**Background**

Laboratories and small production lines move silicon wafers, glass plates and thin substrates by hand between tables, hot plates and slotted carriers. Gloved fingers contaminate them, and pointed tweezers chip the rim. We need hand tweezers that lift one wafer by its margin. They are held like a pen and open by themselves when the fingers relax.

**Goals**

- Lift SEMI M1 wafers of 100, 125 and 150 mm diameter, 0.525 to 0.675 mm thick. The heaviest weighs 28 g.
- Touch the front face no more than 4 mm in from the rim, and the back face no more than 9 mm in.
- Open by at least 6 mm at the jaws.
- Close onto a wafer with no more than 3 N at the middle of the grip, and carry a 150 mm wafer level with a pinch of no more than 15 N there.
- Take a careless pinch of 30 N without a lasting bend.
- Pick up wet wafers as well as dry ones.

**Constraints**

- Length up to 145 mm, head width up to 22 mm, mass up to 25 g.
- Wafers lie on a flat table or in a carrier with slots at 4.76 mm pitch. Carriers are emptied from one end, so the slot on one side of the wafer is free.
- The head meets surfaces from 20 to 300 °C, pure water, isopropanol and acetone.
- The tool must drain static charge through an earthed operator, and a magnet must not attract it.
- It is used in clean-room air, wiped before use and washed ultrasonically. It must not shed particles or hold liquid near the wafer.
- Volume is 6,000 a year.
- This is a middle-priced professional tool. Cost matters, but less than the safety of the wafer.

**Design reasoning**

**What a wafer asks of the jaws**

Weight alone is a small load. Held upright by friction at a coefficient of 0.2, a 28 g wafer needs 0.27 / (2 × 0.2) = 0.7 N of clamping. Carried level it is much worse, because the wafer's centre lies 75 mm from the rim and the jaws may reach only a few millimetres in. The front of the lower jaw becomes a fulcrum and the upper jaw holds the rim down.

| Jaws | Result for a level 150 mm wafer |
|---|---|
| Two equal blades, 7.5 mm deep | Good lever, but the front face is touched 7.5 mm in; the limit is 4 |
| Two short lips, 4 mm deep | 0.27 × 71 / 2.75 = 7 N at the lip, a pinch of about 20 N; the limit is 15 |
| Deep paddle below, short lip above | 0.27 × 67.75 / 6.25 = 3 N at the lip |

I take the third. The paddle reaches 7.5 mm past a square shoulder that stops the rim. The shoulder stands 0.5 mm above the paddle, while the rim's apex is at most 0.34 mm up, so the wafer meets a flat wall.

**A spring that is soft at the tail and stiff in the fingers**

The arms must close with under 3 N, yet stay stiff enough to pass a pinch on to the lip.

| Spring | Why it wins or loses |
|---|---|
| Hinge pin and separate spring | Rubbing faces shed particles and hold liquid |
| Arms that spring shut on the wafer | The 3 N at the lip would always bend the leaf: 3 × 115 = 345 N·mm, about 590 MPa at 0.65 mm; a slip snaps the lip onto the wafer |
| Two arms of even 1.1 mm strip | Each bends over the 50 mm from lap to finger, with EI = 160,000 N·mm²: 4.4 × 6 × 160,000 / (50² × 298) = 6 N to close; the limit is 3 |
| Two arms with a thin leaf and a thick grip | About 2 N to close |

The fourth is chosen: leaf 0.65 mm, grip 1.9 mm. The leaf is about 7.9 mm wide and bends over 17 mm, so EI = 193,000 × 7.9 × 0.65³ / 12 = 34,900 N·mm². One newton at mid-grip turns an arm by 41 × 17 / 34,900 = 0.020 rad. Closing onto a wafer takes 4.4 mm at 108 mm, or 0.040 rad, hence 2 N.

Each arm is set outward by 3.7° on a curve of 240 mm radius. In a hard pinch the two leaves roll flat onto each other, which caps their bending stress at 193,000 × 0.325 / 240 = 260 MPa. Annealed 316L yields near 200 MPa, so a leaf ground thin from soft strip would take a set. Squeezing it thin in a die hardens it as well; I estimate a yield near 800 MPa.

**Getting the pinch to the wafer**

At 10 N the leaves are just pressed flat at the edge of the welded lap, which uses about 150 N·mm. The rest reaches the lip: (10 × 50 − 150) / 115 = 3 N, enough for the level wafer if the lip bears on its heel. On its tip it needs 0.27 × 67.75 / 3.95 = 4.6 N, a pinch of (4.6 × 117 + 150) / 50 = 14 N.

The grips need room to move during this. Both heads are cranked inward ahead of the neck, the upper by 0.8 mm and the lower by 2.1 mm. With a wafer held lightly, the grips stand about 2 mm apart at the middle. Without the cranks they would stand about 1 mm apart.

A pinch also bows the arms and opens the jaws at the front. Both jaw faces are therefore toed in by 2.1°, to lie flat on the wafer at about 11 N by estimate. A lighter pinch bears on the lip's tip, rounded to 0.3 mm, and a harder one on its heel, rounded to 1 mm.

**Sliding under a wafer on a table**

The lower arm steps down 3.3 mm to the paddle. The paddle is 0.65 mm thick, with a 5° bevel beneath, a 20° ramp above and a front land of 0.08 mm. With the bevel flat on the table, the middle of the lower grip stands about 8.5 mm clear. A gloved finger is thicker than that, and over a hot plate at 300 °C it would be burnt. Both arms must therefore be bent upward alike behind the head, until the finger below stays well clear of the plate; the angle has to be worked out, and with it the bending dies, the carrier entry and the lip's reach, since arms bent this way draw the lip back toward the shoulder as they close.

A window of 16 × 2.9 mm through the step drains liquid behind the wafer's rim. It leaves a bar on each side, about 1.3 mm wide at the narrowest. A careless 30 N pinch at mid-grip puts about 9 N on the jaws, by estimate; at the paddle's front that gives 9 × 9.3 / 0.52 = 160 MPa in the bars.

The upper arm drops 5.8 mm in a steep wall to a lip 0.6 mm thick. The head is 6.4 mm high from lip face to outer face. A carrier with one free slot leaves 2 × 4.76 − 0.675 = 8.8 mm, so the operator enters with the jaws partly closed.

**Grip**

Forty shallow grooves at 1.05 mm pitch, 0.2 mm deep, cross each grip. They run out at both edges, so they rinse clean. The neck is 4.2 mm wide and 1.7 mm thick; the same 9 N at the lip gives 9 × 31 / 2.0 = 140 MPa.

**Pieces and how 12,000 arms a year are made**

Milling would waste most of a bar and would not harden the leaf. At this volume press dies pay back.

| Piece | Material | Process | What it asks of the shape |
|---|---|---|---|
| Upper arm | Stainless steel 316L | Blanked from 1.9 mm strip, coined in two strikes with an anneal between, trimmed, bent, lip ground, tumbled, bead blasted matt | Ramps on the outer face only; inside bends of one thickness, 1.1 mm |
| Lower arm | Stainless steel 316L | The same, with the window punched in the bending die and the paddle ground | Window tilted 25° so its long edges stand square to the metal in both bends; faces open to a wheel |
| Joint | Parent metal | One resistance spot weld, 4 mm across | Flat lap about 8 mm long, room for both electrodes |

The first strike takes the leaf from 1.9 to 1.2 mm. After the anneal, the second takes it to 0.65 mm, a 46% reduction that leaves it hard. 316L cannot be quench hardened, so the weld stays behind the leaf, where its heat does not soften the spring. The metal is left bare to conduct charge. Only the strip is bought.

**Order of assembly**

1. Deburr and degrease both arms.
2. Lay the lower arm in a jig, grooves down, and the upper arm on it. The jig lines up tails and heads.
3. Spot weld the tail and dress the weld flush.
4. True the opening by hand, and check the lip on a wafer-thick shim at 11 N.
5. Wash, passivate, dry and lift a dummy wafer.

**Check against the brief**

| Target | Verdict |
|---|---|
| Wafers of 100 to 150 mm | To be tested; worked out for the heaviest |
| Front contact within 4 mm | To be checked once the arms are bent upward; with straight arms the lip bears to about 3.3 mm and covers 3.6 |
| Back contact within 9 mm | Met: 7.5 mm |
| Opening at least 6 mm | Met: about 9.4 mm |
| Closing force up to 3 N | Met: about 2 N |
| Level carry at up to 15 N | Met by estimate, to be tested: about 10 N at mid-grip with the lip on its heel, and 14 N even on its tip |
| 30 N without a set | To be tested; leaf at 260 MPa, its hardened yield is an estimate. Not shown at the front of the grooves: the jaws take up to (30 × 70 − 150) / 115 = 17 N, so 260 MPa in the neck, about 290 MPa at the front groove and 300 MPa in the window's bars. Soft strip would yield; all three must be widened, or be shown to come hard enough from the dies |
| Length 145, head 22 mm | Met: 130 and 19.5 mm |
| Mass up to 25 g | Met: 21 g |
| Table and carrier pick-up, wet wafers | Not met on a table: too little room for the finger below, and a loose wafer on a smooth one slides away unless it is backed; the rest to be tested |
| 20 to 300 °C | Not met over a hot plate: too little room for the finger below; bare steel bears it, warming of the grip is unknown and to be tested |
| Water, isopropanol, acetone | Met by 316L; no coating or seal |
| Drains charge | Met with static-dissipative gloves: bare metal throughout |
| Not magnetic | To be tested on coined arms |
| No particles or held liquid near the wafer | To be tested; no rubbing joint, and the only crevice is at the tail |
| Middle price | Not costed |

**Weak spots I accept**

- The level carry needs a firm pinch. Held at the rear of the grooves it needs (3 × 115 + 150) / 29 = 17 N, even with the lip on its heel.
- The clamp is limited only when the grips meet, at a pinch of nearly 30 N at mid-grip by estimate; the wafer then bears about 9 N. A 30 N pinch at the front of the grooves puts up to 17 N on it.
- A wafer with only 3 mm of free margin is touched slightly beyond it.
- A loose wafer on a smooth table slides away unless it is backed. Question to the buyer: can the tables and hot plates be given a low stop for the far rim?
- The lip passes the shoulder by only about 0.3 mm when shut empty, so the jig matters.
- The ridge between window and paddle is only about 0.2 mm wide at its top, and needs careful deburring.
- Nothing stops the arms being pried apart.

**Still open**

- The model that follows still has the low grips; it must not be released until they are raised.
- Its neck, front groove and window bars must be widened, or be shown to be hard enough, before release.
- Whether the thinnest wafer survives a careless pinch has to be worked out and tried before release.
- The stop for the far rim is no part of the tweezers and isn't modelled; they must not be released until the buyer has agreed to it.

design.py (build123d, millimetres) builds the pieces and their assembly, and ends with product, the parts list, where each made piece names the folder of its shop programs. Its other words: bodies: what moves as one, the first standing still; joins: how the copies of a body hold; joints: a tree, each at 0 in the pose drawn; stops: copies that meet at the end of a range; order: each copy with the way it comes from, and how far; show: about six seconds of the product at work; flexes: a piece that bends as the hinge; carries: the load of its use; yearly: how many are made in a year; spec: the ratings, loads, sizes and flows of such a product.

FILE: design.py
"""Wafer handling tweezers: two coined stainless arms, spot welded at the tail."""
from math import atan2, copysign, degrees, radians, tan

from build123d import *


# Each arm: x runs from the middle of its spreading curve to the jaw; inner face on z = 0, grooves toward +z.
MATERIAL = "stainless steel 316L"
LENGTH = 130
LAP = 16  # the tail, behind that middle
SPREAD = 3.7  # each arm's set from the weld plane, trued by hand after welding
SPREAD_R = 240  # the leaves roll onto each other here, which caps their stress in a hard pinch

# Thicknesses, and the places where they change
STRIP = 1.9  # grip
JAW = 1.1  # the neck and the flare taper down to it
LEAF = 0.65  # tail and spring leaf, coined to spring hardness
LEAF_END, GRIP_START, GRIP_END, TAPER_END, JAW_ROOT = 9, 20, 70, 102, 103
BEND_R, RAMP_R = JAW, 20

# Outline: place along the arm, width there
TAIL_W = 8.5
WAIST_AT, WAIST_W = 20, 6.6
GRIP_AT, GRIP_W = 42, 8
NECK_AT, NECK_W = 78, 4.2
FLARE_AT, FLARE_W = 94, 8.2
HEAD_W, LIP_W, FLARE_SLOPE = 19.5, 18, 0.5  # the flare ends at the lower and the upper jaw
WIDTHS = [(TAIL_W / 2 - LAP, TAIL_W), (WAIST_AT, WAIST_W), (GRIP_AT, GRIP_W),
          (NECK_AT, NECK_W), (FLARE_AT, FLARE_W)]

# Grooves across the grip
GROOVES, GROOVE_PITCH, GROOVE_DEPTH, GROOVE_R = 40, 1.05, 0.2, 0.5

# Both heads are cranked inward from the neck, so that the grips stay apart in a firm pinch
UPPER_CRANK, LOWER_CRANK = 0.8, 2.1
TOE = 2.1  # each jaw is toed in, to lie flat on the wafer once a carrying pinch of 11 N bows the arms

# Upper jaw: a wall down toward the paddle, then the lip
WALL_AT, WALL_ANGLE, WALL_DROP = 106.2, 88, 5.8
LIP_END, LIP = 109.8, 0.6
LIP_HEEL_R, LIP_TIP_R = 1, 0.3  # these bear on the wafer in a harder or a lighter pinch

# Lower jaw: a step down, then the paddle
STEP_AT, STEP_ANGLE, STEP_DROP = 105, 72, 3.3
PADDLE_END, PADDLE = LENGTH - LAP, 0.65
STOP_AT, STOP_R = 106.5, 0.1  # the paddle's ground face ends at a square shoulder, the stop for the wafer's rim
NOSE_W, NOSE_SAG, CORNER_R = 18, 1.6, 2.5
EDGE, BEVEL = 0.08, 5  # land at the paddle's front, and the angle of its underside
LEAD, LEAD_ANGLE = 0.25, 20  # ramp from that land up to the paddle's face
WINDOW_L, WINDOW_W, WINDOW_R = 16, 2.9, 0.6  # corners rounded for the punch
WINDOW_TILT = 25  # the window's long edges stand square to the metal in both bends

# Paddle and lip take a SEMI M1 wafer of 150 x 0.675
WAFER_D, WAFER_NEWTONS = 150, 0.273
PATCH_START, PATCH_AT = 107.5, 108.5  # rear and middle of the patch that grips it


def slope(angle):
    return tan(radians(angle))


# A jaw: where it bends, by what angle, its drop (outward if positive), and the crank of its head
UPPER_JAW = WALL_AT, WALL_ANGLE, -WALL_DROP, UPPER_CRANK
LOWER_JAW = STEP_AT, STEP_ANGLE, STEP_DROP, LOWER_CRANK
WALL_FOOT = WALL_AT + WALL_DROP / slope(WALL_ANGLE)
STEP_FOOT = STEP_AT + STEP_DROP / slope(STEP_ANGLE)
WINDOW_AT = ((STEP_AT + STEP_FOOT - JAW * slope(STEP_ANGLE / 2)) / 2, 0, (STEP_DROP + JAW) / 2 - LOWER_CRANK)
RUN_OUT = 16  # sections run on past the outline at both ends
TAIL_X, TIP_X = -LAP - RUN_OUT, PADDLE_END + RUN_OUT
TAIL_Z = -TAIL_X * slope(SPREAD)


def on_lip(x):
    """The place at x on the lip's ground face, with z into the metal."""
    return Location((x, 0, JAW - LIP - WALL_DROP - UPPER_CRANK - (x - WALL_FOOT) * slope(TOE)), (0, TOE, 0))


def on_paddle(x):
    """The place at x on the paddle's ground face, with z into the metal."""
    return Location((x, 0, JAW - PADDLE + STEP_DROP - LOWER_CRANK - (x - STEP_FOOT) * slope(TOE)), (0, TOE, 0))


LEAD_FACE = Plane(on_paddle(PADDLE_END - LEAD) * Rot(Y=-LEAD_ANGLE))
BEVEL_FACE = Plane(on_paddle(PADDLE_END) * Pos(Z=LEAD * slope(LEAD_ANGLE) + EDGE) * Rot(Y=BEVEL))


def corners(sketch, *points):
    return [sketch.vertices().sort_by_distance(point)[0] for point in points]


def head_z(x, bend_at, crank):
    """Height of the cranked head's inner face."""
    return -crank * (x - NECK_AT) / (bend_at - NECK_AT)


def coined_section(bend_at, crank, end=TIP_X, leaf=LEAF, jaw=JAW, taper_at=GRIP_END, grooved=True):
    """An arm from the side, as far as end, before its jaw is bent."""
    neck = (NECK_AT, STRIP - (STRIP - jaw) * (NECK_AT - taper_at) / (TAPER_END - taper_at))
    head = [(x, jaw + head_z(x, bend_at, crank)) for x in (end, TAPER_END)]
    with BuildSketch() as section:
        Polygon((TAIL_X, TAIL_Z), (0, 0), (NECK_AT, 0), (end, head_z(end, bend_at, crank)), *head, neck,
                (taper_at, STRIP), (GRIP_START, STRIP), (LEAF_END, leaf), (0, leaf), (TAIL_X, TAIL_Z + leaf),
                align=None)
        fillet(corners(section, (0, 0), (0, leaf)), SPREAD_R)
        fillet(corners(section, (LEAF_END, leaf), (taper_at, STRIP), (NECK_AT, 0), neck, head[1]), RAMP_R)
        if grooved:
            with Locations((GRIP_AT, STRIP - GROOVE_DEPTH + GROOVE_R)), GridLocations(GROOVE_PITCH, 0, GROOVES, 1):
                Circle(GROOVE_R, mode=Mode.SUBTRACT)
    return section.sketch


def bent_section(bend_at, angle, drop, crank):
    """An arm from the side, with the two bends of its jaw."""
    foot_at, jaw = bend_at + abs(drop) / slope(angle), drop - crank
    root, tip = head_z(JAW_ROOT, bend_at, crank), jaw - (TIP_X - foot_at) * slope(TOE)
    mitre = copysign(JAW * slope(angle / 2), drop)
    knee, outer_knee = (bend_at, -crank), (bend_at - mitre, JAW + head_z(bend_at - mitre, bend_at, crank))
    foot, outer_foot = (foot_at, jaw), (foot_at - mitre, jaw + JAW + mitre * slope(TOE))
    with BuildSketch() as section:
        Polygon((JAW_ROOT, root), knee, foot, (TIP_X, tip), (TIP_X, tip + JAW), outer_foot, outer_knee,
                (JAW_ROOT, root + JAW), align=None)
        fillet(corners(section, knee, outer_foot), BEND_R + JAW if drop > 0 else BEND_R)
        fillet(corners(section, foot, outer_knee), BEND_R if drop > 0 else BEND_R + JAW)
        add(coined_section(bend_at, crank, JAW_ROOT))
    return section.sketch


def outline(paddle, unfolded=0):
    """An arm from above: round tail, waist, grip, neck and flare, then the paddle or the square lip.
    Before it is bent, the jaw is longer by unfolded."""
    side = [(x, width / 2) for x, width in WIDTHS]
    head, half = (STEP_AT, HEAD_W / 2) if paddle else (WALL_AT, LIP_W / 2)
    end = (PADDLE_END if paddle else LIP_END) + unfolded
    foot, nose = STEP_FOOT + unfolded, end - NOSE_SAG
    with BuildSketch() as plan:
        with BuildLine():
            RadiusArc((-LAP, 0), side[0], TAIL_W / 2)
            Spline(side[:4], tangents=[(1, 0)] * 4)
            Spline(*side[3:], (head, half), tangents=[(1, 0), (1, FLARE_SLOPE)])
            if paddle:
                Line((head, half), (foot, half))
                TangentArc((foot, half), (nose, NOSE_W / 2), tangent=(1, 0))
                TangentArc((end, 0), (nose, NOSE_W / 2), tangent=(0, 1))
            else:
                Polyline((head, half), (end, half), (end, 0))
            mirror(about=Plane.XZ)
        make_face()
        fillet(corners(plan, (head, half), (head, -half)), CORNER_R)
        if paddle:
            fillet(corners(plan, (nose, NOSE_W / 2), (nose, -NOSE_W / 2)), CORNER_R)
    return plan.sketch


def make_upper_arm():
    with BuildPart() as arm:
        extrude(Plane.XZ * bent_section(*UPPER_JAW), amount=HEAD_W, both=True)
        extrude(outline(paddle=False), amount=2 * WALL_DROP, both=True, mode=Mode.INTERSECT)
        # Ground face of the lip, rounded at its heel and tip
        split(bisect_by=Plane(on_lip(PATCH_AT)))
        heel, tip = arm.faces().sort_by(Axis.Z)[0].edges().filter_by(Axis.Y).sort_by(Axis.X)
        fillet(heel, LIP_HEEL_R)
        fillet(tip, LIP_TIP_R)
    return arm.part


def make_lower_arm():
    with BuildPart() as arm:
        extrude(Plane.XZ * bent_section(*LOWER_JAW), amount=HEAD_W, both=True)
        extrude(outline(paddle=True), amount=2 * STEP_DROP, both=True, mode=Mode.INTERSECT)
        # Drain window through the step
        with BuildSketch(Plane(Location(WINDOW_AT, (0, -WINDOW_TILT, 0)))):
            RectangleRounded(WINDOW_W, WINDOW_L, WINDOW_R)
        extrude(amount=STEP_DROP, both=True, mode=Mode.SUBTRACT)
        # Ground seat for the wafer, with the shoulder for its rim
        with BuildSketch(Plane(on_paddle(STOP_AT) * Rot(X=90))):
            RectangleRounded(TIP_X - STOP_AT, JAW, STOP_R, align=(Align.MIN, Align.MAX))
        extrude(amount=HEAD_W, both=True, mode=Mode.SUBTRACT)
        # Wedge that slips under the wafer
        with Locations(LEAD_FACE):
            Box(JAW, HEAD_W, JAW, align=(Align.CENTER, Align.CENTER, Align.MAX), mode=Mode.SUBTRACT)
        split(bisect_by=BEVEL_FACE, keep=Keep.BOTTOM)
    return arm.part


# The tweezers lie on the rear of the lower grip and the heel of the paddle
LEAN = degrees(atan2(on_paddle(STOP_AT).position.Z + PADDLE - STRIP, STOP_AT - GRIP_START))
LYING = Location((0, 0, STRIP - GRIP_START * slope(LEAN)), (0, SPREAD + LEAN, 180))
UPPER, LOWER = LYING * Rot(0, -SPREAD, 0), LYING * Rot(180, -SPREAD, 0)

# A squeeze bends the arms about the middle of their leaves, until the lip's tip lies on the paddle
PIVOT = (LYING * Pos(X=(LEAF_END - SPREAD_R * slope(SPREAD / 2)) / 2)).position
JAW_FACES = {"Upper arm-1": Plane(UPPER * on_lip(PATCH_AT) * Rot(X=180)),
             "Lower arm-1": Plane(LOWER * on_paddle(PATCH_AT) * Rot(X=180))}
LIP_TIP = (UPPER * on_lip(LIP_END - LIP_TIP_R)).position
SHUT = round((LIP_TIP - PIVOT).get_angle((LOWER * on_paddle(LIP_END - LIP_TIP_R)).position - PIVOT), 2)

# A level wafer overhangs the paddle: it bears on the nose, and the lip holds its rim down
NOSE_LOAD = round(WAFER_NEWTONS * (STOP_AT + WAFER_D / 2 - PATCH_START) / (PADDLE_END - LEAD - PATCH_START), 1)

if __name__ == "__main__":
    assembly = Compound(children=[
        UPPER * make_upper_arm(),  # Upper arm-1
        LOWER * make_lower_arm(),  # Lower arm-1
    ])

product = {
    "name": "Wafer handling tweezers",
    "yearly": 6000,
    "pieces": {
        "Upper arm": {"folder": "upper_arm", "material": MATERIAL, "finish": "matt stainless steel"},
        "Lower arm": {"folder": "lower_arm", "material": MATERIAL, "finish": "matt stainless steel"},
    },
    "bodies": {"lower": ["Lower arm-1"], "upper": ["Upper arm-1"]},
    # A jig holds tails and heads in line for one spot weld, 4 across, in the round tail and dressed flush
    "joins": [["Upper arm-1", "Lower arm-1", "weld"]],
    # There is no hinge: both leaves bend, each by half of the range, and spring back
    "joints": [{"name": "squeeze", "type": "hinge", "on": "lower", "moves": "upper", "flexes": "Upper arm-1",
                "at": list(PIVOT), "axis": [0, -1, 0], "range": [0, SHUT]}],
    "stops": [{"joint": "squeeze", "at": SHUT, "between": ["Upper arm-1", "Lower arm-1"]}],
    "order": [{"put": ["Lower arm-1"]}, {"put": ["Upper arm-1"], "from": [0, 0, 1], "travel": 20}],
    "show": [{"move": {"squeeze": SHUT}, "seconds": 1.5}, {"move": {"squeeze": 0}, "seconds": 1.5}] * 2,
    "carries": [{"on": ["Lower arm-1"], "newtons": NOSE_LOAD}],
    "spec": {"size": [LENGTH, HEAD_W, None], "grams": 21, "wafer": WAFER_D, "range_c": [20, 300],
             "mates": [[copy, f"wafer {WAFER_D}", list(face.origin), list(face.z_dir)]
                       for copy, face in JAW_FACES.items()],  # they grip only its margin
             "loads": [{"joint": "squeeze", "newtons": 15}],  # a firm pinch; it acts only to close
             "wetted": ["Upper arm-1", "Lower arm-1"], "meets": ["DI water", "isopropanol", "acetone"]},
}
